**Background**

Builders of small assembly, marking and inspection machines need an electric rotary table: a flat, powered unit that turns a fixture to any programmed angle, or round without end. A separate controller commands it. The maker is a machining and sheet-metal shop.

**Goals**

- Turn a load of 1 N·m at up to 100°/s, and a light load at 250°/s.
- Move in steps of 0.05° or less. Repeat within ±0.05° when approached from one side, with lost motion of 0.3° at most.
- Find its own zero after power-up.
- Stay put when the supply fails. A setter must then be able to turn it from outside with a common hand tool.
- Carry 350 N downward, 200 N sideways at the table's face, or 5 N·m of tilt, without free play.
- Survive a fixture screw being tightened with 5 N·m against the standing drive.
- Leave a clear passage of at least 15 mm along the axis for wires and air tubes.

**Constraints**

- Fixtures centre on a 63 h8 rim or, with a spigot 1 mm long, in a 30 H8 recess. They use six M5 threads on a 47 mm circle and a 4 mm dowel at radius 23 mm, midway between two threads.
- Machine beds have a 22 mm spigot, 2 mm high, on the axis. Two M6 screws from above or M8 from below stand 39 mm either side of it. A 4 mm dowel stands at radius 45 mm, 35° from the line of screws.
- At most 125 × 120 mm and 75 mm high, cables apart, and 1.6 kg.
- 24 V DC. Indoors at 5 to 40 °C, with coarse dust but no washing down.
- 1,500 a year. It is a mid-priced product: cost matters, but accuracy sells it.
- The shop's gear-cutting machine makes only plain cylindrical gears. Units are assembled by hand.

# The design

**What the table has to resist**

I rate the drive at 1.2 N·m, a fifth above the brief. For the table I take 390 N downward and 230 N sideways, also above it. The hardest case for the gearing comes with the motor stopped: 5 N·m from a fixture screw being tightened.

Staying put without current asks for a gear that the load can't drive backwards. A clear axis rules out an ordinary solid-shaft motor under the table. The bed's screws also limit the middle: an M6 counterbore of 11 mm at radius 39 starts at 33.5, so everything round the table must stay inside that radius if the screws are to go in from above.

**Choices that set the layout**

| Question | Alternative | Why it loses | Taken |
|---|---|---|---|
| Hold without current | Hollow direct-drive motor | Needs a brake for the full 1,200 N·mm, where 38 is enough on a worm | Worm gear |
| Motor position | In line with the worm | 90 mm of worm housing + 50 mm of motor = 140 mm, over 125 | Beside the wheel, parallel to the worm |
| Motor to worm | Two gears at 66.9 mm centres | At 3:2 the larger is 80 mm across, in a body 43 mm high | Toothed belt |
| Wheel | Plain helical wheel, which the shop can hob | Touches at a point: about 1,600 MPa by Hertz at 5 N·m | Throated wheel, touching along a line |
| Table bearings | Two with ordinary clearance | 0.01 mm of play in each rocks the rim 0.02 / 39.5 × 63 / 2 = 0.016 mm | Two set against each other |

**Getting 48:1 from a small motor**

A single-start worm on 32 teeth gives 32:1. With a 1.8° motor that alone makes steps of 0.056°, which is too coarse. Pulleys of 20 and 30 teeth bring the ratio to 48:1 and the step to 0.0375°.

I assume 30% efficiency, so the motor must give 1,200 / 48 / 0.30 = 83 N·mm. The chosen 35 mm square motor gives about 170 N·mm up to 900 rpm, which is 112°/s at the table. At 250°/s it runs at 2,000 rpm with much less torque.

The worm has module 1 and a 12 mm pitch diameter, so its lead angle is asin(1/12) = 4.8°. Greased steel on bronze with a friction coefficient of 0.1 has a friction angle of 6.1° on these flanks, so at that assumed friction the load can't turn the worm at rest. Vibration can defeat that, and then only an energised motor holds the table, which is no help when the supply fails.

**Keeping lost motion out of the worm**

The worm's thread is thinned by 0.05 mm. At the wheel's 16.06 mm pitch radius that is 0.18°. The bores hold the centre distance to ±0.025 mm, which changes the play by 2 × tan 20° × 0.025 = 0.018 mm. Together these allow about 0.07 mm, or 0.25°.

End play would add to this. One worm bearing is clamped both ways. A wave spring presses the other toward it with 110 N, against a rated thrust of 1,200 / 16.06 = 75 N.

**A stiff, hollow spindle**

A steel hub with a 17 mm bore carries the wheel between two thin-section bearings, 30 × 47 × 9 and 20 × 37 × 9, with centres 39.5 mm apart. A side load of 200 N at the table's face puts 200 × 57 / 39.5 = 289 N on the upper bearing and 89 N on the lower.

Two shims are picked to measurement. The upper one centres the wheel on the worm. The lower one is 0.04 mm thicker than its gap and preloads both bearings, by an estimated 400 N at 20 °C. The aluminium housing outgrows the spindle as it warms, so the preload falls with temperature.

The wheel is pressed on with up to 0.03 mm of interference and cross-pinned. If the press fit gave nothing, 5 N·m would load the 2 mm pin with 5,000 / 11 = 455 N, or 145 MPa in shear.

The upper bearing sits in a separate retainer, 65 mm across, so the spindle drops in from above as one group. Its radius of 32.5 mm clears the bed screws' counterbores by 1 mm.

**Finding zero**

A notch in the hub's collar passes an inductive sensor once a turn. The controller then takes the motor encoder's next index pulse as zero. Pulses are 360 / 48 = 7.5° of table apart. The belt is fitted with that pulse half a motor turn from the notch's edge, so a small drift of the sensor doesn't move zero.

**Pieces and how the shop makes them**

| Piece | Material | Process | What it asks of the shape |
|---|---|---|---|
| Body | Aluminium 6063-T6 | Extruded, sawn, milled, anodised | One void, running the full length; cutter radii in pockets |
| End plates, 1.5 mm | Aluminium 5052-H32 | Laser-cut, anodised | Flat, no fits |
| Table, retainer | Aluminium 6061-T6 | Turned, milled, anodised | Rim and recess, or bearing seat and spigot, cut in one chucking |
| Hub | Steel C45 | Turned, milled, ground | Reliefs at the ground shoulders |
| Worm wheel | Bronze CuSn12 | Turned from cast tube, teeth milled on five axes | Bore and face finished first |
| Worm | Steel 31CrMoV9 | Turned, nitrided, ground | Run-out at both ends of the thread |
| Bearing cap, end play adjuster | Steel 11SMnPb30 | Turned, slotted | Cap's nose touches the bearing's outer ring only |
| Motor plate, sensor bracket, 2.5 mm | Steel DC01 | Laser-cut, zinc-plated | Flat, no bends |
| Grommet | Rubber NBR | Compression-moulded | Lips small enough to strip from the mould |

At 1,500 a year an extrusion die is worth having: the motor tunnel alone is about 160 cm³ that nobody has to mill. The costly piece is the wheel. The shop can't hob a throat, and I estimate 30 minutes of milling each, or 750 machine hours a year.

**Bought parts**

Motor with encoder, bearings, shims, wave spring, 2GT pulleys and 184 mm belt, sensor, spacer, nuts, dowels, washers and screws are all bought.

**Putting it together**

1. Press the wheel on the hub, pin it and press on the lower bearing. Measure and pick the shims. Lay the upper shim in the retainer, press the upper bearing in after it, then press them onto the hub.
2. Lay the lower shim in the body, lower the spindle in and screw down the retainer.
3. Wind the worm into mesh from the belt end. Fit the cap, then the tail bearing, spring and adjuster from the other end.
4. Screw on the table and check drag and backlash over a full turn.
5. Fit the worm pulley, then slide in the motor on its plate. Fit the belt, lever the plate to tension it and lock it.
6. Fit the sensor, already set in its bracket. Thread and tie the cables, then close both ends.

**Check against the brief**

- 1 N·m at 100°/s: needs 69 N·mm of about 170, or 69 + 51 = 120 with the brake that staying put asks for, when new. To be tested, since the efficiency is assumed.
- 250°/s with a light load: to be tested against the drag of a new brake. Full torque isn't promised above 112°/s.
- Step: met, 0.0375° against 0.05°.
- Turning without end: met, with no stop and no cable on the table.
- Repeatability: to be tested.
- Lost motion: to be tested on every unit. Thread and centre distance allow 0.25°; run-out, tooth errors, the bearings' clearance in the body and the belt add to that. Whether they stay within the 0.05° left has to be worked out before release.
- Own zero: provided; to be tested.
- Staying put: missed, because nothing is sure to hold the table under vibration without current. The lead angle should hold it at rest, but the friction is assumed, so that is to be tested. The worm shaft needs a spring-loaded friction brake that still gives 1,200 / 32 = 38 N·mm when worn, which holds the rated load without help from the teeth. Starting at twice that, it adds 2 × 38 / 1.5 = 51 N·mm to the motor's 83, still within 170, but leaves less for 250°/s. Its wear, its room and its heat, about 4 W at 100°/s when new, have to be worked out.
- Turning by hand: met. A 2.5 mm hex key reaches the worm through the end plate, 32 turns to one of the table.
- Table loads: to be tested, because downward load adds to the lower bearing's preload when cold.
- No free play: missed, and worst when hot. At an estimated 52 °C in the housing, running in 40 °C air, only about 40 N of preload is left. Above that the loosest units gain a few µm of play, and 350 N downward slackens the upper bearing sooner. How much play that makes is to be tested. A spring must replace the solid lower shim and push harder than the 390 N downward load, hot or cold, and hard enough that the 5,000 / 39.5 = 127 N from tilt can't shift the lower bearing's outer ring in its loose seat. The force that this takes under side load and tilt, the spring's drag and the room for it have to be worked out.
- 5 N·m from a fixture screw: 5,000 / 16.06 = 311 N on the teeth, an estimated 325 MPa at the flank. The worm's clamped bearing takes the same thrust, and with the spring up to 311 + 110 = 421 N, which has to be checked against its static rating. To be tested.
- Passage: met, 17 mm against 15.
- Fixture and bed interfaces: met. Rim, recess, threads, screw holes and dowel slots have the brief's sizes and places. Screw heads leave 1.5 mm of recess for the 1 mm spigot, and the register below is 3 mm deep for the bed's 2 mm.
- Size: met as modelled, 112.3 × 108 × 65 mm over the screw heads against 125 × 120 × 75.
- Mass: met as modelled, estimated at 1.4 kg against 1.6. What the brake and the new spring add has to be worked out.
- 24 V: met for the motor and sensor. The encoder needs 5 V. Whether the buyer's controller supplies it is still to be asked; if not, the unit needs a converter from 24 V.
- 5 to 40 °C: not shown. Besides the preload, the grease's drag at 5 °C and the motor's heat in 40 °C air have to be worked out and tested.
- Dust: sealed bearings and closed ends keep coarse dirt out. The 0.5 mm gap round the key port stays open. To be tested.
- Cost: not costed. The wheel is the first place to save, with a machine that can hob a throat.

**Slack when hot, creeping when shaken**

The model that follows still has the solid lower shim and no brake on the worm shaft. Both changes hold up its release.

design.py (build123d, millimetres) builds the pieces and their assembly, and ends with product, the parts list, where each made piece names the folder of its shop programs. Its other words: bodies: what moves as one, the first standing still; joins: how the copies of a body hold; joints: a tree, each at 0 in the pose drawn; after: joints that move first; couples: gears, screws, belts and cables; order: each copy with the way it comes from, and how far; show: about six seconds of the product at work; stands: false if it is held, hung or bolted down; mounted: what a wall, door or bench holds; carries: the load of its use; yearly: how many are made in a year; spec: the ratings, loads, sizes and flows of such a product; harnesses: wires and cables with their ends, holds and runs, cut to length; fills: oil, gas, sand, potting or vacuum in a vessel, not drawn; tolerances: datums, sizes and fits that matter, by piece. Part 1 of 2:

FILE: design.py
"""Electric rotary table: a stepper motor turns a hollow table through a timing belt and a worm."""
from math import asin, atan2, ceil, cos, degrees, hypot, pi, radians, sin, sqrt, tan

from build123d import *


# Body. The origin is where the table's axis meets the mounting face.
BELT_END, CABLE_END, FRONT, BACK, HEIGHT, CORNER = -58.5, 46, -71.5, 36.5, 43, 4
AXIS_Z = HEIGHT / 2
LINES_Y, LINE_W, LINE_DEPTH = (16, -16, -25), 0.8, 0.3
MOUNTS, MOUNT_D, MOUNT_CBORE, MOUNT_CBORE_DEPTH = [(-39, 0), (39, 0)], 6.8, 11, 6.5  # for ISO 4762 M6
MOUNT_THREAD, MOUNT_THREAD_DEPTH, REGISTER_D = 8, 16, 22  # M8 and an H8 register from below
BASE_SLOT_ANGLE, BASE_SLOT_R = 35, 45  # a dowel slot like the table's sets the body's angle about the register
LOCATOR_AT, LOCATOR_D, LOCATOR_DEPTH = (-42.5, 20.5), 6, 6  # for an ISO 2338 dowel
MARK_ANGLE, MARK_RADII, MARK_D, RIM_MARK_ANGLE = 137, (36, 40.5), 2, 175
WALL, TUNNEL_BACK, TUNNEL_CORNER, SCREW_BOSS = 3, -25.5, 3, 8  # motor tunnel
CHAMBER_D, CHAMBER_Z, FLOOR = 42, 13, 3  # wheel chamber
BELT_FLOOR, BELT_ROOM = -44.5, 25  # belt pocket; the belt passes between its wall and a flange
MOTOR_FACE, POCKET_BACK, POCKET_H, POCKET_CORNER = -35.5, -8.5, 35.3, 5.5  # the pocket guides the motor plate
EDGE, LEAD_IN, SLIP, CLOSE_SLIP = 0.3, 0.5, 0.02, 0.01

# End plates and grommet
PLATE_T, PORT_D, M3_CLEAR = 1.5, 14, 3.4
BELT_PLATE_SCREWS = [(FRONT + CORNER, CORNER), (BACK - CORNER, HEIGHT - CORNER)]
CABLE_PLATE_SCREWS = [(y, HEIGHT - z) for y, z in BELT_PLATE_SCREWS]
NOTCH_W, NOTCH_H, NOTCH_CORNER, LIP, LIP_OUT = 11, 14, 2, 1.5, 1.2
CABLE_D, CABLE_Y, CABLE_PITCH = 4.3, -64.5, 6.5
INNER_LIP, LIP_IN, TONGUE_W, TONGUE_L, CABLE_SQUEEZE, PLATE_SQUEEZE = 3, 2.5, 3, 7, 0.8, 0.3
CABLES_Z = AXIS_Z + CABLE_PITCH / 2, AXIS_Z - CABLE_PITCH / 2

# Sealed ball bearings to ISO 15, as bore, outside, width
MAIN, LOWER, LOCKED, TAIL = (30, 47, 9), (20, 37, 9), (8, 19, 6), (8, 16, 5)
# The table's two bearings are set against each other between the retainer's lip and the body's floor. Both shims are picked to
# the measured parts: the upper centres the wheel on the worm, the lower is PRELOAD thicker than its gap, for about 400 N cold
SHIM_T, LIP_BORE, PRELOAD_SHIM_BORE, PRELOAD = 0.5, 42, 32, 0.04
MAIN_Z, LOWER_Z = 43, FLOOR + SHIM_T
MAIN_TOP, LOWER_TOP = MAIN_Z + MAIN[2], LOWER_Z + LOWER[2]

# Table. A fixture centres on the h8 rim, or 1.4 deep at most in the H8 recess; its screws go in 7.5 at most
TABLE_D, TABLE_TOP, TABLE_T, BORE, RECESS_D, RECESS_DEPTH, RIM_CHAMFER = 63, 65, 7.5, 17, 30, 4.5, 0.8
FIXTURE_CIRCLE, FIXTURE_THREAD, HOLES = 47, 5, 6
SLOT_ANGLE, SLOT_R, SLOT_L, SLOT_W, SLOT_DEPTH = 30, 23, 6, 4, 4.5  # for an ISO 2338 dowel
TABLE_Z, HUB_TOP, COLLAR_D = 52.5, 56, 34  # the table seats on the hub's end, clear of the bearing
HUB_CIRCLE, HUB_SCREW_ANGLE, TABLE_H = 23, 30, TABLE_TOP - TABLE_Z
DOWEL_D, DOWEL_L, DOWEL_DEPTH, DOWEL_SLOT_L, DOWEL_SLOT_DEPTH = 2, 6, 4, 3, 2.5  # in the hub, and a radial slot in the table

# Retainer: houses the main bearing, centres in the body by a spigot and is screwed down on a spot face
RING_D, RING_TOP, RING_CIRCLE, RING_SCREWS, RING_ANGLE = 65, 57, 57, 4, 45
RING_NOTCH_W, RING_NOTCH_DEPTH, M4_CLEAR = 8, 4.2, 4.5
RING_Z, SPOT_FACE_D, SPOT_FACE_Z, SPIGOT_BORE, SPIGOT_FLOOR = 40.2, 65.4, 42.6, 50, 39.8
MAIN_SEAT = MAIN[1] - 0.02

# Worm gear, 32 to 1; the worm's thread is thinned for backlash, and worms and wheels are paired to it
MODULE, TEETH, WORM_PITCH_D, PRESSURE, BACKLASH, WHEEL_D, WHEEL_W, WORM_L = 1, 32, 12, 20, 0.05, 35, 7, 22
LEAD_ANGLE = degrees(asin(MODULE / WORM_PITCH_D))  # under 5: at rest the table holds without current, under vibration with it
LEAD, FLANK = pi * MODULE / cos(radians(LEAD_ANGLE)), tan(radians(PRESSURE))
WHEEL_PITCH_D = TEETH * LEAD / pi
WORM_Y = (WHEEL_PITCH_D + WORM_PITCH_D) / 2
WORM_D, WORM_ROOT, THROAT_R = WORM_PITCH_D + 2 * MODULE, WORM_PITCH_D - 2.5 * MODULE, WORM_PITCH_D / 2 - MODULE
GROOVE_FLOOR = LEAD / 2 + BACKLASH - 2.5 * MODULE * FLANK
# The wheel is pressed up to the hub's shoulder, then drilled and pinned through its boss; its nose stands on the lower bearing
WHEEL_BORE, PRESS, WHEEL_BOSS_D, WHEEL_NOSE_D, WHEEL_NOSE_L, PIN_Z = 22, 0.03, 29, 25, 0.6, 15.5
PIN_HOLE = DOWEL_D - 0.01  # open at both ends, so it is reamed under size to grip the m6 pin
WHEEL_TOP = AXIS_Z + WHEEL_W / 2
HUB_Z, HUB_STEP, BARREL_D, COLLAR_Z, RELIEF_W, RELIEF = LOWER_Z, 13.2, 28, 28, 0.9, 0.2

# Worm shaft, measured from the mesh toward the belt
NECK_END, LOCKED_AT, TAIL_AT, PULLEY_AT, SHAFT_END, SHANK_D, SPACER_L = 17.5, 30, -25, 44, 58.5, 11, 3
NUT_PITCH, NUT_RELIEF_D, NUT_RELIEF_W, PULLEY_BORE, FLAT, FLAT_L, SOCKET, SOCKET_DEPTH = 1, 6.6, 1.5, 6, 0.4, 5, 2.5, 3
CAP_THREAD, CAP_NOSE, CAP_BORE, ADJUSTER_THREAD, ADJUSTER_NOSE, ADJUSTER_BORE = 22, 2.5, 16, 18, 4, 11
CAP_PITCH, CAP_THREAD_L, CAP_SLOT, CAP_SLOT_DEPTH = 1, 5.5, 3, 1.5  # on cap and adjuster alike
SPRING_BORE, SPRING_D, SPRING_L, SPRING_FREE, SPRING_FORCE = 12.5, 15.5, 6, 9, 110  # N; the rated torque thrusts with 75
ADJUSTER_X = TAIL[2] - TAIL_AT + SPRING_L

# Belt drive, 2GT, with catalogue pulleys
BELT_PITCH, BELT_L, BELT_W, BELT_BACK, CORD, GROOVE_DEPTH, GROOVE_W = 2, 184, 6, 0.63, 0.254, 0.75, 1.15
MOTOR_TEETH, WORM_TEETH = 20, 30
MOTOR_PULLEY_D, WORM_PULLEY_D = (n * BELT_PITCH / pi - 2 * CORD for n in (MOTOR_TEETH, WORM_TEETH))
SPANS = BELT_L - BELT_PITCH * (MOTOR_TEETH + WORM_TEETH) / 2
CENTRES = (SPANS + sqrt(SPANS**2 - 2 * (WORM_PULLEY_D - MOTOR_PULLEY_D) ** 2)) / 4
MOTOR_Y = WORM_Y - CENTRES
PULLEY_L, TEETH_AT, FACE_W, FLANGE_D, FLANGE_T, NOSE_D, NOSE_SCREW, BOSS_D, BOSS_L = 16, 2, 7, 22, 0.8, 13, 12.5, 14, 6
SET_SCREW_D, SET_SCREW_L, SET_SCREW_ANGLES = 3, 4, (-90, 0)
BELT_X = -(PULLEY_AT + TEETH_AT + FACE_W / 2)

# Motor with a NEMA 14 face, and its plate; a blade between the plate's end and the pocket's levers the belt tight
MOTOR_W, MOTOR_L, ENCODER_L, MOTOR_HOLES, MOTOR_SPIGOT, MOTOR_SHAFT, MOTOR_SHAFT_L = 35, 36, 14, 26, 22, 5, 20
MOTOR_TAP, MOTOR_FLAT, SOCKET_Z = 4.5, 0.5, 5
MOUNT_T, MOUNT_H, MOUNT_L, MOUNT_CORNER, MOUNT_BORE = 2.5, 35, 51, 4, 22.3
TENSION_Y, TENSION_PITCH, TAKE_UP, WASHER_T = 26, 22, 3, 0.5
TENSION_SCREWS = [(MOTOR_Y + TENSION_Y, AXIS_Z + side * TENSION_PITCH / 2) for side in (-1, 1)]

# Home: the sensor finds the edge of a notch in the hub's collar, and the encoder's next index pulse is zero.
# It is set and locked in its bracket on the bench, SENSOR_SEAT - SENSOR_FACE proud, and slides into a plain hole
SENSOR_ANGLE, SENSOR_Z, SENSOR_D, SENSOR_PITCH, SENSOR_L, SENSOR_GAP, SENSOR_HOLE = -30, 33, 5, 0.5, 25, 0.7, 5.2
SENSOR_SEAT, SENSOR_ROOM, BRACKET_W, BRACKET_PITCH, HOME_NOTCH_W, HOME_NOTCH_FLOOR = 33, 12, 11, 9, 10, 12.5
SENSOR_FACE = COLLAR_D / 2 + SENSOR_GAP

# Blind holes: depths of thread, and for each size its drill and how much deeper that goes
PLATE_TAP, TENSION_TAP, BRACKET_TAP, RING_TAP, HUB_TAP, CAP_TAP, ADJUSTER_TAP = 7.5, 8, 8.5, 7.5, 6.5, 7, 8
PILOTS = {DOWEL_D: (1.85, 0.6), 3: (2.5, 1.5), 4: (3.3, 2), LOCATOR_D: (5.8, 0.6)}


def rebased(corners, origin):
    return [(d, z - origin, edge) for d, z, edge in corners]


def seat(d, shoulder, way):
    """Corners of the grinding relief where a seat that runs `way` along z meets its shoulder."""
    z = shoulder - way * RELIEF_W
    return [(d, z, 0), (d - 2 * RELIEF, z, 0), (d - 2 * RELIEF, shoulder, 0)][::way]


def threaded_ring(bearing, d, bore, nose):
    """Corners of a screwed ring whose nose bears on a bearing's outer ring alone."""
    top = nose + CAP_THREAD_L
    return [(bore, 0, EDGE), (bearing[1] - 0.5, 0, 0), (bearing[1] - 0.5, nose, 0), (d, nose, 0.7), (d, top, 0.7), (bore, top, EDGE)]


# Half sections of the turned pieces: diameter, height and chamfer of each corner
TABLE = rebased([
    (BORE, HUB_TOP, EDGE), (MAIN[0], HUB_TOP, 0), (MAIN[0], TABLE_Z, EDGE), (COLLAR_D, TABLE_Z, EDGE),
    (COLLAR_D, TABLE_TOP - TABLE_T, 0), (TABLE_D, TABLE_TOP - TABLE_T, EDGE), (TABLE_D, TABLE_TOP, RIM_CHAMFER),
    (RECESS_D, TABLE_TOP, EDGE), (RECESS_D, TABLE_TOP - RECESS_DEPTH, 0), (BORE, TABLE_TOP - RECESS_DEPTH, EDGE),
], TABLE_Z)
LIP_Z = MAIN_TOP + SHIM_T
RING = rebased([
    (MAIN_SEAT, RING_Z, LEAD_IN), (SPIGOT_BORE - SLIP, RING_Z, EDGE), (SPIGOT_BORE - SLIP, SPOT_FACE_Z, 0), (RING_D, SPOT_FACE_Z, EDGE),
    (RING_D, RING_TOP, EDGE), (LIP_BORE, RING_TOP, EDGE), (LIP_BORE, LIP_Z, EDGE), (MAIN_SEAT, LIP_Z, 0),
], RING_Z)
HUB = rebased([
    (BORE, HUB_Z, EDGE), (LOWER[0], HUB_Z, LEAD_IN), *seat(LOWER[0], HUB_STEP, 1), (WHEEL_BORE + PRESS, HUB_STEP, EDGE),
    *seat(WHEEL_BORE + PRESS, WHEEL_TOP, 1), (BARREL_D, WHEEL_TOP, EDGE), (BARREL_D, COLLAR_Z, 0),
    (COLLAR_D, COLLAR_Z, EDGE), (COLLAR_D, MAIN_Z, EDGE), *seat(MAIN[0], MAIN_Z, -1), (MAIN[0], MAIN_TOP, 0),
    (MAIN[0] - SLIP, MAIN_TOP, 0), (MAIN[0] - SLIP, HUB_TOP, LEAD_IN), (BORE, HUB_TOP, EDGE),
], HUB_Z)
WHEEL = rebased([
    (WHEEL_BORE, LOWER_TOP, EDGE), (WHEEL_NOSE_D, LOWER_TOP, 0), (WHEEL_NOSE_D, LOWER_TOP + WHEEL_NOSE_L, 0),
    (WHEEL_BOSS_D, LOWER_TOP + WHEEL_NOSE_L, 0), (WHEEL_BOSS_D, WHEEL_TOP - WHEEL_W, 0), (WHEEL_D, WHEEL_TOP - WHEEL_W, LEAD_IN),
    (WHEEL_D, WHEEL_TOP, LEAD_IN), (WHEEL_BORE, WHEEL_TOP, LEAD_IN),
], AXIS_Z)
WORM_TAIL, CAP_AT = TAIL_AT - TAIL[2] - 1, LOCKED_AT + LOCKED[2]
JOURNAL_END, NUT_AT = CAP_AT + 1, CAP_AT + SPACER_L
RUN_OUT = (WORM_D - WORM_ROOT) / 2
WORM_TURNS = ceil((WORM_L / 2 + RUN_OUT) / LEAD)  # on each side of the mesh
NECK = [(WORM_ROOT, WORM_L / 2 + RUN_OUT, 0), (WORM_ROOT, NECK_END, 0), (SHANK_D, NECK_END + RUN_OUT, 0)]
WORM = [  # the tail journal slips out of its bearing, so that the worm can be wound out again
    (0, WORM_TAIL, 0), (TAIL[0] - CLOSE_SLIP, WORM_TAIL, LEAD_IN), *seat(TAIL[0] - CLOSE_SLIP, TAIL_AT, 1), (WORM_ROOT, TAIL_AT, 0),
    (WORM_ROOT, -WORM_L / 2 - RUN_OUT, 0), (WORM_D, -WORM_L / 2, 0), (WORM_D, WORM_L / 2, 0), *NECK,
    (SHANK_D, LOCKED_AT, 0), *seat(LOCKED[0], LOCKED_AT, -1), (LOCKED[0], JOURNAL_END, EDGE), (NUT_RELIEF_D, JOURNAL_END, 0),
    (NUT_RELIEF_D, JOURNAL_END + NUT_RELIEF_W, 0), (LOCKED[0], JOURNAL_END + NUT_RELIEF_W, 0), (LOCKED[0], PULLEY_AT, LEAD_IN),
    *seat(PULLEY_BORE - CLOSE_SLIP, PULLEY_AT, -1), (PULLEY_BORE - CLOSE_SLIP, SHAFT_END, EDGE), (0, SHAFT_END, 0),
]
CAP = threaded_ring(LOCKED, CAP_THREAD, CAP_BORE, CAP_NOSE)
ADJUSTER = threaded_ring(TAIL, ADJUSTER_THREAD, ADJUSTER_BORE, ADJUSTER_NOSE)
UP, DOWN = (Align.CENTER, Align.CENTER, Align.MIN), (Align.CENTER, Align.CENTER, Align.MAX)


def polar(r, angle):
    return r * cos(radians(angle)), r * sin(radians(angle))


def circle_of(d, count, start=0):
    return [polar(d / 2, start + i * 360 / count) for i in range(count)]


def section(corners):
    with BuildSketch(Plane.XZ) as half:
        Polygon(*[(d / 2, z) for d, z, _ in corners], align=None)
        for d, z, edge in corners:
            if edge:
                chamfer(half.vertices().sort_by_distance((d / 2, z, 0))[0], edge)
    return half.sketch


def blind(d, depth):
    """A tapped or reamed hole down from z = 0, with the drill's run-out under it."""
    core, run_out = PILOTS[d]
    with BuildPart() as hole:
        revolve(section([(0, 0, 0), (0, -depth - run_out - 0.3 * core, 0), (core, -depth - run_out, 0), (core, -depth, 0),
                         (d, -depth, 0), (d, 0, 0)]), Axis.Z)
    return hole.part


def dimple(d):
    with BuildPart() as cone:
        Cone(0, d / 2, d / 2, align=DOWN)
    return cone.part


def radial_slot(r, angle, length=SLOT_L, width=SLOT_W):
    with BuildSketch() as slot:
        with PolarLocations(r, 1, angle):
            SlotOverall(length, width)
    return slot.sketch


def outline():
    with BuildSketch() as face:
        with Locations(((FRONT + BACK) / 2, AXIS_Z)):
            RectangleRounded(BACK - FRONT, HEIGHT, CORNER)
    return face.sketch


def extrusion():
    """The body's section: motor tunnel with two screw bosses, and three fine lines along the top."""
    with BuildSketch() as tunnel:
        with Locations(((FRONT + WALL + TUNNEL_BACK) / 2, AXIS_Z)):
            Rectangle(TUNNEL_BACK - FRONT - WALL, HEIGHT - 2 * WALL)
        fillet(tunnel.vertices().group_by(Axis.X)[-1], TUNNEL_CORNER)
        with Locations((FRONT, 0), (FRONT, HEIGHT)):
            RectangleRounded(2 * SCREW_BOSS, 2 * SCREW_BOSS, WALL, mode=Mode.SUBTRACT)
        roots = [(FRONT + y, z) for y, inset in ((WALL, SCREW_BOSS), (SCREW_BOSS, WALL)) for z in (inset, HEIGHT - inset)]
        fillet([tunnel.vertices().sort_by_distance(root)[0] for root in roots], 1)
    with BuildSketch() as profile:
        add(outline())
        add(tunnel.sketch, mode=Mode.SUBTRACT)
        with Locations([(y, HEIGHT) for y in LINES_Y]):
            Polygon((-LINE_W / 2, 0), (0, -LINE_DEPTH), (LINE_W / 2, 0), align=None, mode=Mode.SUBTRACT)
    return profile.sketch


def across(x, y, z, way=-1):
    """A place whose z axis runs along the body: out of the belt end, or with way = 1 out of the cable end."""
    return Pos(x, y, z) * Rot(0, 90 * way, 0)


def radial(r, angle, z):
    """A place whose z axis points away from the z axis."""
    return Rot(0, 0, angle) * across(r, 0, z, 1)


SENSOR = radial(SENSOR_SEAT, SENSOR_ANGLE, SENSOR_Z)
RIM_MARK = radial(TABLE_D / 2, RIM_MARK_ANGLE, TABLE_H - TABLE_T / 2)


def make_body():
    with BuildPart() as body:
        extrude(Plane.YZ.offset(BELT_END) * extrusion(), CABLE_END - BELT_END, dir=(1, 0, 0))
        # Register, lower bearing's seat, wheel chamber and the retainer's seat, on the table's axis
        revolve(section([
            (0, 0, 0), (REGISTER_D, 0, 0), (REGISTER_D, FLOOR, 0), (LOWER[1], FLOOR, 0), (LOWER[1], CHAMBER_Z, LEAD_IN),
            (CHAMBER_D, CHAMBER_Z, 0), (CHAMBER_D, SPIGOT_FLOOR, 0), (SPIGOT_BORE, SPIGOT_FLOOR, 0), (SPIGOT_BORE, SPOT_FACE_Z, LEAD_IN),
            (SPOT_FACE_D, SPOT_FACE_Z, 0), (SPOT_FACE_D, HEIGHT, 0), (0, HEIGHT, 0)]), Axis.Z, mode=Mode.SUBTRACT)
        extrude(radial_slot(BASE_SLOT_R, BASE_SLOT_ANGLE), SLOT_DEPTH, mode=Mode.SUBTRACT)
        # Pockets for belt and motor plate
        with BuildSketch(Plane.YZ.offset(BELT_FLOOR)):
            with Locations(((WORM_Y + MOTOR_Y) / 2, AXIS_Z)):
                SlotCenterToCenter(CENTRES, BELT_ROOM)
        extrude(amount=BELT_END - BELT_FLOOR, mode=Mode.SUBTRACT)
        with BuildSketch(Plane.YZ.offset(MOTOR_FACE)):
            with Locations(((POCKET_BACK + MOTOR_Y) / 2, AXIS_Z)):
                RectangleRounded(POCKET_BACK - MOTOR_Y, POCKET_H, POCKET_CORNER)
        extrude(amount=BELT_END - MOTOR_FACE, mode=Mode.SUBTRACT)
        # Worm bore: both bearing seats in line with their lead-ins, and threads for cap and adjuster
        with Locations(across(BELT_FLOOR, WORM_Y, AXIS_Z)):
            Hole(TAIL[1] / 2, CABLE_END - BELT_FLOOR)
            Hole(LOCKED[1] / 2, -LOCKED_AT - BELT_FLOOR)
            Hole((CAP_THREAD - CAP_PITCH) / 2, CAP_TAP + 2 * CAP_PITCH)
            Hole(CAP_THREAD / 2, CAP_TAP)
            add(Pos(0, 0, -CAP_TAP - 2 * CAP_PITCH) * dimple(LOCKED[1] + 2 * LEAD_IN), mode=Mode.SUBTRACT)
        with Locations(across(CABLE_END, WORM_Y, AXIS_Z, 1)):
            Hole((ADJUSTER_THREAD - CAP_PITCH) / 2, ADJUSTER_TAP + 2 * CAP_PITCH)
            Hole(ADJUSTER_THREAD / 2, ADJUSTER_TAP)
            add(Pos(0, 0, -ADJUSTER_TAP - 2 * CAP_PITCH) * dimple(TAIL[1] + 2 * EDGE), mode=Mode.SUBTRACT)
        # Threads for the end plates, the motor plate and the retainer
        with Locations([across(BELT_END, *at) for at in BELT_PLATE_SCREWS] + [across(CABLE_END, *at, 1) for at in CABLE_PLATE_SCREWS]):
            add(blind(3, PLATE_TAP), mode=Mode.SUBTRACT)
        with Locations([across(MOTOR_FACE, *at) for at in TENSION_SCREWS]):
            add(blind(3, TENSION_TAP), mode=Mode.SUBTRACT)
        with Locations((0, 0, SPOT_FACE_Z)), Locations(circle_of(RING_CIRCLE, RING_SCREWS, RING_ANGLE)):
            add(blind(4, RING_TAP), mode=Mode.SUBTRACT)
        # Mounting holes, locating hole and home marks
        with Locations((0, 0, HEIGHT)):
            with Locations(MOUNTS):
                CounterBoreHole(MOUNT_D / 2, MOUNT_CBORE / 2, MOUNT_CBORE_DEPTH)
            with Locations(LOCATOR_AT):
                add(blind(LOCATOR_D, LOCATOR_DEPTH), mode=Mode.SUBTRACT)
                add(dimple(LOCATOR_D + 2 * EDGE), mode=Mode.SUBTRACT)
            with Locations([polar(r, MARK_ANGLE) for r in MARK_RADII]):
                add(dimple(MARK_D), mode=Mode.SUBTRACT)
        with Locations(MOUNTS):
            Cylinder(MOUNT_THREAD / 2, MOUNT_THREAD_DEPTH, align=UP, mode=Mode.SUBTRACT)
        # Sensor port, reached from the tunnel's mouth
        with BuildSketch(Plane(SENSOR)), Locations((BRACKET_PITCH / 2, 0)):
            SlotCenterToCenter(BRACKET_PITCH, SENSOR_ROOM)
        extrude(amount=SENSOR_SEAT, mode=Mode.SUBTRACT)
        with Locations(SENSOR):
            Cylinder(SENSOR_HOLE / 2, SENSOR_SEAT - SENSOR_FACE, align=DOWN, mode=Mode.SUBTRACT)
            add(Pos(BRACKET_PITCH, 0) * blind(3, BRACKET_TAP), mode=Mode.SUBTRACT)
    return body.part


def make_belt_plate():
    with BuildPart() as plate:
        with BuildSketch():
            add(outline())
            with Locations(BELT_PLATE_SCREWS):
                Circle(M3_CLEAR / 2, mode=Mode.SUBTRACT)
            with Locations((WORM_Y, AXIS_Z)):
                Circle(PORT_D / 2, mode=Mode.SUBTRACT)
        extrude(amount=PLATE_T)
    return plate.part


def notch(grow=0, start=FRONT):
    with BuildSketch() as face:
        with Locations((start, AXIS_Z)):
            Rectangle(FRONT + NOTCH_W + grow - start, NOTCH_H + 2 * grow, align=(Align.MIN, Align.CENTER))
        fillet(face.vertices().group_by(Axis.X)[-1], NOTCH_CORNER + grow)
    return face.sketch


def make_cable_plate():
    with BuildPart() as plate:
        with BuildSketch():
            add(outline())
            with Locations(CABLE_PLATE_SCREWS):
                Circle(M3_CLEAR / 2, mode=Mode.SUBTRACT)
            add(notch(), mode=Mode.SUBTRACT)
        extrude(amount=PLATE_T)
    return plate.part


def make_grommet():
    """Grips the plate in its notch, and the tunnel's wall traps the inner lip. Each cable is tied to the tongue against a pull."""
    with BuildPart() as grommet:
        extrude(notch(PLATE_SQUEEZE), PLATE_T)
        extrude(Pos(0, 0, PLATE_T - PLATE_SQUEEZE) * notch(LIP), LIP_OUT + PLATE_SQUEEZE)
        extrude(notch(INNER_LIP, FRONT + WALL), -LIP_IN)
        with Locations((CABLE_Y, AXIS_Z, -LIP_IN)):
            Box(TONGUE_W, CABLE_PITCH - CABLE_D, TONGUE_L, align=DOWN)
        with Locations([(CABLE_Y, z) for z in CABLES_Z]):
            Hole((CABLE_D - CABLE_SQUEEZE) / 2)
    return grommet.part


def make_table():
    with BuildPart() as table:
        revolve(section(TABLE), Axis.Z)
        with Locations((0, 0, TABLE_H)):
            with PolarLocations(FIXTURE_CIRCLE / 2, HOLES):
                CounterSinkHole(FIXTURE_THREAD / 2, FIXTURE_THREAD / 2 + EDGE, TABLE_T, 90)
            with PolarLocations(HUB_CIRCLE / 2, HOLES, HUB_SCREW_ANGLE):
                Hole(M3_CLEAR / 2)
        extrude(Pos(0, 0, TABLE_H) * radial_slot(SLOT_R, SLOT_ANGLE), -SLOT_DEPTH, mode=Mode.SUBTRACT)
        extrude(Pos(0, 0, HUB_TOP - TABLE_Z) * radial_slot(HUB_CIRCLE / 2, 0, DOWEL_SLOT_L, DOWEL_D), DOWEL_SLOT_DEPTH, mode=Mode.SUBTRACT)
        with Locations(RIM_MARK):
            add(dimple(MARK_D), mode=Mode.SUBTRACT)
    return table.part


def make_retainer():
    with BuildPart() as ring:
        revolve(section(RING), Axis.Z)
        with BuildSketch(Plane.XY.offset(RING_TOP - RING_Z)):
            with PolarLocations(RING_CIRCLE / 2 + RING_NOTCH_W / 2, RING_SCREWS, RING_ANGLE):
                SlotCenterToCenter(RING_NOTCH_W, RING_NOTCH_W)
        extrude(amount=-RING_NOTCH_DEPTH, mode=Mode.SUBTRACT)
        with PolarLocations(RING_CIRCLE / 2, RING_SCREWS, RING_ANGLE):
            Hole(M4_CLEAR / 2)
    return ring.part


def make_hub():
    with BuildPart() as hub:
        revolve(section(HUB), Axis.Z)
        with Locations((0, 0, HUB_TOP - HUB_Z)):
            with PolarLocations(HUB_CIRCLE / 2, HOLES, HUB_SCREW_ANGLE):
                add(blind(3, HUB_TAP), mode=Mode.SUBTRACT)
            with Locations((HUB_CIRCLE / 2, 0)):
                add(blind(DOWEL_D, DOWEL_DEPTH), mode=Mode.SUBTRACT)
        with BuildSketch(Plane.YZ.offset(HOME_NOTCH_FLOOR)), Locations((0, (SENSOR_Z + AXIS_Z) / 2 - HUB_Z)):
            SlotCenterToCenter(SENSOR_Z - AXIS_Z, HOME_NOTCH_W, rotation=90)
        extrude(amount=COLLAR_D / 2, mode=Mode.SUBTRACT)
        with Locations(radial(0, 0, PIN_Z - HUB_Z)):
            Cylinder(PIN_HOLE / 2, WHEEL_BORE, align=UP, mode=Mode.SUBTRACT)
    return hub.part


def wheel_flank(z, side):
    """The flank, from root to tip, that the worm's full thread generates in the plane z above the worm's axis."""
    pitch_r, wheel_r, rise = WORM_PITCH_D / 2, WHEEL_PITCH_D / 2, LEAD / (2 * pi)
    crest, points = sqrt((pitch_r + 1.1 * MODULE) ** 2 - z**2), []
    for i in range(6):
        reach = crest + (WORM_ROOT / 2 - crest) * i / 5  # from the worm's axis toward the wheel's
        r = hypot(reach, z)
        along = side * (LEAD / 4 - (r - pitch_r) * FLANK) + rise * atan2(z, reach)
        contact = (reach - pitch_r) / (side * FLANK * reach / r + rise * z / r**2)  # here its normal meets the pitch point
        angle = atan2(contact, WORM_Y - reach) + (along - contact) / wheel_r
        points.append(Vector(*polar(hypot(contact, WORM_Y - reach), degrees(angle)), z))
    return Edge.make_spline(points, parameters=list(range(6)))


def tooth_gap(z):
    left, right = wheel_flank(z, 1), wheel_flank(z, -1)
    root = WORM_Y - sqrt((WORM_PITCH_D / 2 + 1.3 * MODULE) ** 2 - z**2), (left @ 0 + right @ 0).Y / 2, z
    return Wire([left, Edge.make_three_point_arc(left @ 0, root, right @ 0), right, Edge.make_line(left @ 1, right @ 1)])


def make_wheel():
    """Throated: rim and teeth wrap the worm and bear on it along a line."""
    gap = Solid.make_loft([tooth_gap(i * (WHEEL_W + 0.2) / 6) for i in range(-3, 4)])
    with BuildPart() as wheel:
        revolve(section(WHEEL), Axis.Z)
        Torus(WORM_Y, THROAT_R, mode=Mode.SUBTRACT)
        with PolarLocations(0, TEETH, 180 / TEETH):
            add(gap, mode=Mode.SUBTRACT)
        with Locations(radial(0, 0, PIN_Z - AXIS_Z)):
            Cylinder(PIN_HOLE / 2, WHEEL_D, align=UP, mode=Mode.SUBTRACT)
    return wheel.part


def make_worm():
    """One right-hand start; a hex key in the belt end turns it by hand."""
    r0, r1 = WORM_ROOT / 2, WORM_D / 2 + 0.1
    mouth = GROOVE_FLOOR + 2 * (r1 - r0) * FLANK
    with BuildPart() as turn:
        with BuildSketch(Plane.XZ):
            Polygon((r0 + 0.01, -GROOVE_FLOOR / 2), (r1, -mouth / 2), (r1, mouth / 2), (r0 + 0.01, GROOVE_FLOOR / 2), align=None)
        sweep(path=Edge.make_helix(LEAD, LEAD, r0), is_frenet=True)
    with BuildPart() as worm:
        revolve(section(WORM), Axis.Z)
        for i in range(-WORM_TURNS, WORM_TURNS):
            add(Pos(0, 0, i * LEAD) * Rot(0, 0, -90) * turn.part, mode=Mode.SUBTRACT)
        with Locations([radial(PULLEY_BORE / 2 - FLAT, angle, SHAFT_END) for angle in SET_SCREW_ANGLES]):
            Box(2 * FLAT_L, PULLEY_BORE, 1, align=UP, mode=Mode.SUBTRACT)
        with BuildSketch(Plane.XY.offset(SHAFT_END)):
            RegularPolygon(SOCKET / 2, 6, major_radius=False)
        extrude(amount=-SOCKET_DEPTH, mode=Mode.SUBTRACT)
        with Locations((0, 0, SHAFT_END)):
            Hole(SOCKET / 2, SOCKET_DEPTH + 1)
    return worm.part


def slotted(corners):
    """Two slots take a peg spanner."""
    with BuildPart() as ring:
        revolve(section(corners), Axis.Z)
        with Locations((0, 0, corners[-1][1])):
            Box(2 * CAP_THREAD, CAP_SLOT, CAP_SLOT_DEPTH, align=DOWN, mode=Mode.SUBTRACT)
    return ring.part


def make_cap():
    """Clamps the locked bearing in the body."""
    return slotted(CAP)


def make_adjuster():
    """Screwed in to 0.5 under the body's end, it loads the spring that takes the end play out of both worm bearings."""
    return slotted(ADJUSTER)


def make_motor_plate():
    with BuildPart() as plate:
        with BuildSketch():
            with Locations((0, (MOUNT_L - MOUNT_H) / 2)):
                RectangleRounded(MOUNT_H, MOUNT_L, MOUNT_CORNER)
            Circle(MOUNT_BORE / 2, mode=Mode.SUBTRACT)
            with GridLocations(MOTOR_HOLES, MOTOR_HOLES, 2, 2):
                Circle(M3_CLEAR / 2, mode=Mode.SUBTRACT)
            with Locations((-TENSION_PITCH / 2, TENSION_Y), (TENSION_PITCH / 2, TENSION_Y)):
                SlotCenterToCenter(TAKE_UP, M3_CLEAR, rotation=90, mode=Mode.SUBTRACT)
        extrude(amount=MOUNT_T)
    return plate.part


def make_sensor_bracket(sensor_hole=SENSOR_D):
    with BuildPart() as bracket:
        with BuildSketch():
            with Locations((BRACKET_PITCH / 2, 0)):
                SlotCenterToCenter(BRACKET_PITCH, BRACKET_W)
            Circle(sensor_hole / 2, mode=Mode.SUBTRACT)
            with Locations((BRACKET_PITCH, 0)):
                Circle(M3_CLEAR / 2, mode=Mode.SUBTRACT)
        extrude(amount=MOUNT_T)
    return bracket.part


# Bought parts

def make_ring(bore, d, t):
    with BuildPart() as ring:
        Cylinder(d / 2, t, align=UP)
        Hole(bore / 2)
    return ring.part


def toothed(d, count):
    with BuildSketch() as face:
        Circle(d / 2)
        with PolarLocations(d / 2, count):
            SlotOverall(2 * GROOVE_DEPTH, GROOVE_W, mode=Mode.SUBTRACT)
    return face.sketch


def make_motor_pulley():
    """Set flush with the end of the motor's shaft."""
    with BuildPart() as pulley:
        Cylinder(BOSS_D / 2, BOSS_L, align=UP)
        extrude(toothed(MOTOR_PULLEY_D, MOTOR_TEETH), PULLEY_L)
        Hole(MOTOR_SHAFT / 2)
        with Locations([radial(0, angle, BOSS_L / 2) for angle in SET_SCREW_ANGLES]):
            Cylinder(SET_SCREW_D / 2, BOSS_D, align=UP, mode=Mode.SUBTRACT)
    return pulley.part


def make_worm_pulley():
    """Its nose fills the end plate's port."""
    with BuildPart() as pulley:
        Cylinder(NOSE_D / 2, PULLEY_L, align=UP)
        extrude(Pos(0, 0, TEETH_AT) * toothed(WORM_PULLEY_D, WORM_TEETH), FACE_W)
        with Locations((0, 0, TEETH_AT - FLANGE_T), (0, 0, TEETH_AT + FACE_W)):
            Cylinder(FLANGE_D / 2, FLANGE_T, align=UP)
        Hole(PULLEY_BORE / 2)
        chamfer(pulley.edges().group_by(Axis.Z)[-1], LEAD_IN)
        with Locations([radial(0, angle, NOSE_SCREW) for angle in SET_SCREW_ANGLES]):
            Cylinder(SET_SCREW_D / 2, NOSE_D, align=UP, mode=Mode.SUBTRACT)
    return pulley.part


def make_belt():
    slope = degrees(asin((WORM_PULLEY_D - MOTOR_PULLEY_D) / 2 / CENTRES))
    with BuildPart() as belt:
        with BuildSketch():
            for grow, mode in ((BELT_BACK, Mode.ADD), (0, Mode.SUBTRACT)):
                big, small = WORM_PULLEY_D / 2 + grow, MOTOR_PULLEY_D / 2 + grow
                with BuildLine():
                    a = CenterArc((0, 0), big, -slope, 180 + 2 * slope)
                    b = CenterArc((0, -CENTRES), small, 180 + slope, 180 - 2 * slope)
                    Line(a @ 1, b @ 0)
                    Line(b @ 1, a @ 0)
                make_face(mode=mode)
        extrude(amount=BELT_W / 2, both=True)
    return belt.part


def make_motor():
    with BuildPart() as motor:
        Box(MOTOR_W, MOTOR_W, MOTOR_L + ENCODER_L, align=DOWN)
        chamfer(motor.edges().filter_by(Axis.Z), 3)
        Cylinder(MOTOR_SPIGOT / 2, 2, align=UP)
        Hole(MOTOR_SHAFT / 2 + 0.05, 10)
        with GridLocations(MOTOR_HOLES, MOTOR_HOLES, 2, 2):
            Hole(3 / 2, MOTOR_TAP)
        # Sockets that can't be mixed up: JST PH for the phases, JST ZH for the encoder
        for side, size in ((-1, (4.7, 10, 4.7)), (1, (3.6, 9.2, 3.2))):
            with Locations((side * SOCKET_Z, 0, -MOTOR_L - ENCODER_L)):
                Box(*size, align=UP, mode=Mode.SUBTRACT)
    return motor.part


def make_motor_shaft():
    with BuildPart() as shaft:
        with Locations((0, 0, MOTOR_SHAFT_L)):
            Cylinder(MOTOR_SHAFT / 2, MOTOR_SHAFT_L + 9.9, align=DOWN)
            with Locations((0, MOTOR_FLAT - MOTOR_SHAFT / 2)):
                Box(MOTOR_SHAFT, 1, MOTOR_SHAFT_L - 3, align=(Align.CENTER, Align.MAX, Align.MAX), mode=Mode.SUBTRACT)
    return shaft.part


def make_sensor():
    with BuildPart() as sensor:
        Cylinder(SENSOR_D / 2, SENSOR_L, align=UP)
    return sensor.part


def make_inner_ring(bore, d, w):
    return make_ring(bore, bore + 0.32 * (d - bore), w)


def make_outer_ring(bore, d, w):
    """With balls and seals, which lie just under its faces."""
    land = 0.32 * (d - bore)
    with BuildPart() as ring:
        add(make_ring(d - land, d, w))
        add(Pos(0, 0, 0.3) * make_ring(bore + land + 0.1, d, w - 0.6))
    return ring.part


def make_cap_screw(d, length):
    head, key = {3: (5.5, 2.5), 4: (7, 3)}[d]
    with BuildPart() as screw:
        revolve(section([(0, -length, 0), (d, -length, d / 8), (d, 0, 0), (head, 0, 0), (head, d, d / 10), (0, d, 0)]), Axis.Z)
        with BuildSketch(Plane.XY.offset(d)):
            RegularPolygon(key / 2, 6, major_radius=False)
        extrude(amount=-0.55 * d, mode=Mode.SUBTRACT)
    return screw.part


def make_pan_screw():
    with BuildPart() as screw:
        Cylinder(5.6 / 2, 2.4, align=UP)
        fillet(screw.edges().sort_by(Axis.Z)[-1], 1.3)
        Cylinder(3 / 2, 8, align=DOWN)
        with Locations((0, 0, 2.4)), PolarLocations(0, 2, 0, 180):
            Box(3, 0.7, 1.4, align=DOWN, mode=Mode.SUBTRACT)
    return screw.part


def make_set_screw():
    with BuildPart() as screw:
        revolve(section([(0, -SET_SCREW_L, 0), (SET_SCREW_D, -SET_SCREW_L, 0.3), (SET_SCREW_D, 0, 0), (0, 0, 0)]), Axis.Z)
        with BuildSketch():
            RegularPolygon(1.5 / 2, 6, major_radius=False)
        extrude(amount=-1.5, mode=Mode.SUBTRACT)
    return screw.part


def make_nut(d, flats, t):
    with BuildPart() as nut:
        with BuildSketch():
            RegularPolygon(flats / 2, 6, major_radius=False)
            Circle(d / 2, mode=Mode.SUBTRACT)
        extrude(amount=t)
    return nut.part


def make_dowel():
    with BuildPart() as dowel:
        Cylinder(DOWEL_D / 2, DOWEL_L, align=UP)
        chamfer(dowel.edges().filter_by(GeomType.CIRCLE), 0.2)
    return dowel.part

if __name__ == "__main__":
    worm, motor = across(0, WORM_Y, AXIS_Z), across(MOTOR_FACE, MOTOR_Y, AXIS_Z)
    worm_pulley = worm * Pos(0, 0, PULLEY_AT)
    motor_pulley = motor * Pos(0, 0, MOTOR_SHAFT_L - PULLEY_L)
    locked, tail = worm * Pos(0, 0, LOCKED_AT), worm * Pos(0, 0, TAIL_AT - TAIL[2])
    cable_end = Plane.YZ.offset(CABLE_END).location
    m3_short, m3, m4 = make_cap_screw(3, 6), make_cap_screw(3, 10), make_cap_screw(4, 16)
    pan, set_screw, washer, dowel = make_pan_screw(), make_set_screw(), make_ring(3.2, 7, WASHER_T), make_dowel()
    set_screws = [worm_pulley * radial(PULLEY_BORE / 2 - FLAT + SET_SCREW_L, angle, NOSE_SCREW) for angle in SET_SCREW_ANGLES]
    set_screws += [motor_pulley * radial(MOTOR_SHAFT / 2 - flat + SET_SCREW_L, angle, BOSS_L / 2)
                   for angle, flat in zip(SET_SCREW_ANGLES, (MOTOR_FLAT, 0))]
    assembly = Compound(children=[
        Location() * make_body(),  # Body-1
        Plane.YZ.offset(BELT_END - PLATE_T).location * make_belt_plate(),  # Belt end plate-1
        cable_end * make_cable_plate(),  # Cable end plate-1
        cable_end * make_grommet(),  # Grommet-1
        *[across(BELT_END - PLATE_T, *at) * pan for at in BELT_PLATE_SCREWS],  # Plate screw
        *[across(CABLE_END + PLATE_T, *at, 1) * pan for at in CABLE_PLATE_SCREWS],  # Plate screw
        Pos(0, 0, TABLE_Z) * make_table(),  # Table-1
        *[Pos(*at, TABLE_TOP - RECESS_DEPTH) * m3 for at in circle_of(HUB_CIRCLE, HOLES, HUB_SCREW_ANGLE)],  # Table screw, thread lock
        Pos(HUB_CIRCLE / 2, 0, HUB_TOP - DOWEL_DEPTH) * dowel,  # Dowel-1
        Pos(0, 0, RING_Z) * make_retainer(),  # Retainer-1
        *[Pos(*at, RING_TOP - RING_NOTCH_DEPTH) * m4 for at in circle_of(RING_CIRCLE, RING_SCREWS, RING_ANGLE)],  # Retainer screw, thread lock
        Pos(0, 0, HUB_Z) * make_hub(),  # Hub-1
        Pos(0, 0, AXIS_Z) * make_wheel(),  # Worm wheel-1
        radial(WHEEL_BOSS_D / 2 - DOWEL_L, 0, PIN_Z) * dowel,  # Dowel-2
        Pos(0, 0, MAIN_Z) * make_inner_ring(*MAIN),  # Main bearing inner ring-1
        Pos(0, 0, MAIN_Z) * make_outer_ring(*MAIN),  # Main bearing outer ring-1
        Pos(0, 0, MAIN_TOP) * make_ring(LIP_BORE, MAIN[1] - 0.5, SHIM_T),  # Height shim-1
        Pos(0, 0, LOWER_Z) * make_inner_ring(*LOWER),  # Lower bearing inner ring-1
        Pos(0, 0, LOWER_Z) * make_outer_ring(*LOWER),  # Lower bearing outer ring-1
        Pos(0, 0, FLOOR) * make_ring(PRELOAD_SHIM_BORE, LOWER[1] - 0.5, SHIM_T + PRELOAD),  # Preload shim-1
        worm * make_worm(),  # Worm-1
        locked * make_inner_ring(*LOCKED),  # Locked bearing inner ring-1
        locked * make_outer_ring(*LOCKED),  # Locked bearing outer ring-1
        tail * make_inner_ring(*TAIL),  # Tail bearing inner ring-1
        tail * make_outer_ring(*TAIL),  # Tail bearing outer ring-1
        tail * Pos(0, 0, -SPRING_L) * make_ring(SPRING_BORE, SPRING_D, SPRING_L),  # Wave spring-1
        worm * Pos(0, 0, CAP_AT) * make_ring(LOCKED[0] + 0.1, SHANK_D, SPACER_L),  # Spacer-1
        worm * Pos(0, 0, NUT_AT) * make_nut(8, 13, 4),  # Shaft nut, thread lock-1
        worm * Pos(0, 0, CAP_AT) * make_cap(),  # Bearing cap, thread lock-1
        across(ADJUSTER_X, WORM_Y, AXIS_Z, 1) * make_adjuster(),  # End play adjuster, thread lock-1
        worm_pulley * make_worm_pulley(),  # Worm pulley-1
        across(BELT_X, WORM_Y, AXIS_Z) * make_belt(),  # Timing belt-1
        motor * make_motor(),  # Motor-1
        motor * make_motor_shaft(),  # Motor shaft-1
        motor_pulley * make_motor_pulley(),  # Motor pulley-1
        *[at * set_screw for at in set_screws],  # Set screw, thread lock
        motor * make_motor_plate(),  # Motor plate-1
        *[motor * Pos(0, 0, MOUNT_T) * at * m3_short for at in GridLocations(MOTOR_HOLES, MOTOR_HOLES, 2, 2)],  # Motor screw, thread lock
        *[across(MOTOR_FACE - MOUNT_T, *at) * washer for at in TENSION_SCREWS],  # Washer
        *[across(MOTOR_FACE - MOUNT_T - WASHER_T, *at) * m3 for at in TENSION_SCREWS],  # Tension screw, thread lock
        SENSOR * make_sensor_bracket(),  # Sensor bracket-1
        SENSOR * Pos(BRACKET_PITCH, 0, MOUNT_T) * m3,  # Bracket screw, thread lock-1
        SENSOR * Pos(0, 0, SENSOR_FACE - SENSOR_SEAT) * make_sensor(),  # Home sensor-1
        SENSOR * Pos(0, 0, MOUNT_T) * make_nut(SENSOR_D, 7, 2.5),  # Sensor nut-1
    ])


def made(folder, material, finish, **more):
    return {"folder": folder, "material": material, "finish": finish, **more}


def thread(male, d, pitch, start, end):
    return {"male": male, "d": d, "pitch": pitch, "from": start, "to": end}


def pulley(name, grams, bore, hub, z):
    return {"bought": f"timing pulley 2GT for a 6 mm belt, {name}", "material": "aluminium", "finish": ANODISED, "grams": grams,
            "threads": [thread(False, SET_SCREW_D, 0.5, *[[*polar(d / 2, angle), z] for d in (hub, bore)]) for angle in SET_SCREW_ANGLES]}


def steel(name, grams, **more):
    return {"bought": name, "material": "steel", "finish": "steel", "grams": grams, **more}


def copies(name, count, first=1):
    return [f"{name}-{i}" for i in range(first, first + count)]


def rings(bearing):
    return [f"{bearing} bearing inner ring-1", f"{bearing} bearing outer ring-1"]


def put(what, way=None, travel=30, **more):
    return {"put": [what] if isinstance(what, str) else what, **({"from": way, "travel": travel} if way else {}), **more}


LEFT, RIGHT, TOP, BOTTOM, NEAR = [-1, 0, 0], [1, 0, 0], [0, 0, 1], [0, 0, -1], [0, -1, 0]
SENSOR_WAY = [*polar(1, SENSOR_ANGLE), 0]
RATIO = TEETH * WORM_TEETH / MOTOR_TEETH  # 48
RUNNING_TORQUE = 170  # N mm up to 900 rpm, three quarters of the holding torque
MOTOR_NAME = "NEMA 14 stepper motor 24 V 1.5 A 0.23 Nm, 2.5 mH, with encoder and index"
# Both rings of the main bearing are pressed, which closes its clearance by about 0.016, so it is C4
BEARINGS = {"Main": ("6906-2RS C4 P5, 30 x 47 x 9", 16, 32), "Lower": ("6904-2RS C3 P5, 20 x 37 x 9", 12, 25),  # and the rings' grams
            "Locked": ("698-2RS, 8 x 19 x 6", 2, 5), "Tail": ("688-2RS, 8 x 16 x 5", 1, 3)}
ANODISED = "anodised aluminium"
K5, K5_SMALL = [0, 0.011], [0, 0.007]  # the bearing seats are ISO 286 k5, which starts 0.001 to 0.002 over size

LOOP = [(63, -60.5, 0), (77, -51, 0), (88, -38, 0), (90, -23, 0), (84, -9, 1), (74, 4, 3), (63, 22, 8)]
MOTOR_REAR, INLINE = MOTOR_FACE + MOTOR_L + ENCODER_L, [38, -42, 34]
STRIP_X, TIES_X = CABLE_END - 16, (CABLE_END - LIP_IN - TONGUE_L / 4, CABLE_END - LIP_IN - 3 * TONGUE_L / 4)
PHASES = [("A+", "black", 1.5), ("A-", "green", 1.5), ("B+", "red", 1.5), ("B-", "blue", 1.5)]
ENCODER = [("+5V", "red", 0.05), ("GND", "grey", 0.05), ("ENC_A", "yellow", 0.01), ("ENC_B", "white", 0.01), ("ENC_Z", "green", 0.01)]
HOME = [("+24V", "brown", 0.01), ("0V", "blue", 0.01), ("HOME", "black", 0.01)]


def socket(kind, side):
    return {"on": "Motor-1", "by": kind, "at": [MOTOR_REAR, MOTOR_Y, AXIS_Z + side * SOCKET_Z], "out": RIGHT, "row": [0, 1, 0],
            "fitted_in_place": True}  # the housings go on once the cables are through the grommet


def wires(nets, start, end, size, first=1):
    return [[net, f"{start}.{i + 1}", f"{end}.{i + first}", f"{size} {colour}", amps] for i, (net, colour, amps) in enumerate(nets)]


def cable(name, kind, nets, z, tie_x, floor_y, length, ends, runs, cores):
    loop = [*[[x, y, z - drop] for x, y, drop in LOOP], [52, floor_y - 20, z / 3], [32, floor_y - 3, CABLE_D * 0.7]]
    return {
        "name": name, "after": "Grommet-1", "wires": cores,
        "ends": {"strip": {"by": "strip", "at": [STRIP_X, CABLE_Y, z], "along": RIGHT},
                 "controller": {"by": "open", "at": [0, floor_y, CABLE_D / 2], "out": RIGHT}, **ends},
        "holds": {"grip": {"by": "Grommet-1", "at": [CABLE_END, CABLE_Y, z], "along": RIGHT},
                  "tie": {"tie": "Grommet-1", "at": [tie_x, CABLE_Y, z], "along": RIGHT}},
        "runs": [*runs, ["strip", tie_x - STRIP_X, "tie", CABLE_END - tie_x, "grip"],
                 {"via": ["grip", length, *loop, "controller"], "dressed": True}],
        "cables": [{"kind": kind, "d": CABLE_D, "from": "strip", "to": "controller",
                    "cores": [[net, str(i), str(i), colour, amps] for i, (net, colour, amps) in enumerate(nets, 1)]}],
    }


product = {
    "name": "Electric rotary table actuator",
    "yearly": 1500,
    "pieces": {
        "Body": made("body", "aluminium 6063-T6", ANODISED, threads=[
            thread(False, CAP_THREAD, CAP_PITCH, [BELT_FLOOR, WORM_Y, AXIS_Z], [BELT_FLOOR + CAP_TAP, WORM_Y, AXIS_Z]),
            thread(False, ADJUSTER_THREAD, CAP_PITCH, [CABLE_END, WORM_Y, AXIS_Z], [CABLE_END - ADJUSTER_TAP, WORM_Y, AXIS_Z])]),
        "Belt end plate": made("belt_plate", "aluminium 5052-H32", ANODISED),
        "Cable end plate": made("cable_plate", "aluminium 5052-H32", ANODISED),
        "Grommet": made("grommet", "rubber NBR", "#7c7e80 rubber"),
        "Table": made("table", "aluminium 6061-T6", ANODISED),
        "Retainer": made("retainer", "aluminium 6061-T6", ANODISED),
        "Hub": made("hub", "steel C45", "blackened steel"),
        "Worm wheel": made("wheel", "bronze CuSn12", "bronze"),
        "Worm": made("worm", "nitriding steel 31CrMoV9", "steel"),
        "Bearing cap, thread lock": made("cap", "free-cutting steel 11SMnPb30", "blackened steel", threads=[
            thread(True, CAP_THREAD, CAP_PITCH, [0, 0, CAP_NOSE], [0, 0, CAP_NOSE + CAP_THREAD_L])]),
        "End play adjuster, thread lock": made("adjuster", "free-cutting steel 11SMnPb30", "blackened steel", threads=[
            thread(True, ADJUSTER_THREAD, CAP_PITCH, [0, 0, ADJUSTER_NOSE], [0, 0, ADJUSTER_NOSE + CAP_THREAD_L])]),
        "Motor plate": made("motor_plate", "steel DC01", "zinc steel"),
        "Sensor bracket": made("sensor_bracket", "steel DC01", "zinc steel", threads=[
            thread(False, SENSOR_D, SENSOR_PITCH, [0, 0, 0], [0, 0, MOUNT_T])]),
        "Worm pulley": pulley("30 teeth, bore 6, flanged", 7, PULLEY_BORE, NOSE_D, NOSE_SCREW),
        "Motor pulley": pulley("20 teeth, bore 5, no flanges", 4, MOTOR_SHAFT, BOSS_D, BOSS_L / 2),
        "Motor": steel(MOTOR_NAME, 225, finish="black paint", threads=[
            thread(False, 3, 0.5, [*at, 0], [*at, -MOTOR_TAP]) for at in circle_of(MOTOR_HOLES * sqrt(2), 4, 45)]),
        "Motor shaft": steel(MOTOR_NAME, 5),
        "Home sensor": {"bought": "inductive proximity sensor M5 x 0.5, 24 V 10 mA, range 1.5 mm", "material": "stainless steel",
                        "finish": "stainless steel", "grams": 4, "threads": [thread(True, SENSOR_D, SENSOR_PITCH, [0, 0, 0], [0, 0, SENSOR_L])]},
        "Timing belt": {"bought": "timing belt 184-2GT-6", "material": "rubber", "finish": "black rubber", "grams": 2},
        **{f"{name} bearing {ring} ring": steel(f"sealed ball bearing {kind}", grams)
           for name, (kind, *masses) in BEARINGS.items() for ring, grams in zip(("inner", "outer"), masses)},
        "Height shim": steel("shim ring 42 x 46.5 x 0.5, picked in steps of 0.05", 1.2),
        "Preload shim": steel("shim ring 32 x 36.5 x 0.54, picked in steps of 0.01", 1),
        "Wave spring": steel(f"crest-to-crest wave spring for a 16 bore, free length {SPRING_FREE}, {SPRING_FORCE} N at {SPRING_L}", 1,
                             material="spring steel"),
        "Spacer": steel("ground bearing spacer 8 x 11 x 3", 1),
        "Dowel": {"bought": "ISO2338 2x6"},
        "Plate screw": {"bought": "ISO7045 M3x8"},
        "Table screw, thread lock": {"bought": "ISO4762 M3x10", "finish": "zinc steel"},
        "Tension screw, thread lock": {"bought": "ISO4762 M3x10", "finish": "zinc steel"},
        "Bracket screw, thread lock": {"bought": "ISO4762 M3x10", "finish": "zinc steel"},
        "Retainer screw, thread lock": {"bought": "ISO4762 M4x16", "finish": "zinc steel"},
        "Motor screw, thread lock": {"bought": "ISO4762 M3x6"},
        "Set screw, thread lock": {"bought": "ISO4026 M3x4"},
        "Washer": {"bought": "ISO7089 M3"},
        "Shaft nut, thread lock": steel("thin nut ISO 8675 M8 x 1", 3, threads=[thread(False, LOCKED[0], NUT_PITCH, [0, 0, 0], [0, 0, 4])]),
        "Sensor nut": steel("thin nut M5 x 0.5, as sold with the sensor", 0.5, threads=[
            thread(False, SENSOR_D, SENSOR_PITCH, [0, 0, 0], [0, 0, 2.5])]),
    },
    "bodies": {
        "frame": ["Body-1"],
        "rotor": ["Motor shaft-1", "Motor pulley-1", *copies("Set screw, thread lock", 2, 3)],
        "worm": ["Worm-1", rings("Locked")[0], rings("Tail")[0], "Spacer-1", "Shaft nut, thread lock-1", "Worm pulley-1",
                 *copies("Set screw, thread lock", 2)],
        "table": ["Hub-1", "Worm wheel-1", rings("Main")[0], rings("Lower")[0], *copies("Dowel", 2), "Table-1",
                  *copies("Table screw, thread lock", HOLES)],
    },
    "joins": [
        ["Worm wheel-1", "Hub-1", "press"], ["Dowel-2", "Hub-1", "press"], ["Dowel-2", "Worm wheel-1", "press"],
        ["Dowel-1", "Hub-1", "press"],  # tapped in, m6 in H7, and shut in by the table
        [rings("Main")[0], "Hub-1", "press"], [rings("Lower")[0], "Hub-1", "press"], [rings("Locked")[0], "Worm-1", "press"],
        [rings("Main")[1], "Retainer-1", "press"],
    ],
    "joints": [
        {"name": "motor", "type": "hinge", "on": "frame", "moves": "rotor", "at": [MOTOR_FACE, MOTOR_Y, AXIS_Z], "axis": RIGHT},
        {"name": "worm", "type": "hinge", "on": "frame", "moves": "worm", "at": [0, WORM_Y, AXIS_Z], "axis": RIGHT},
        {"name": "table", "type": "hinge", "on": "frame", "moves": "table", "at": [0, 0, MAIN_Z], "axis": TOP},
    ],
    "couples": [
        {"follows": "worm", "drive": "motor", "between": ["Worm pulley-1", "Motor pulley-1"], "belt": "Timing belt-1",
         "ratio": MOTOR_TEETH / WORM_TEETH},
        {"follows": "table", "drive": "worm", "ratio": 1 / TEETH, "between": ["Worm wheel-1", "Worm-1"]},
    ],
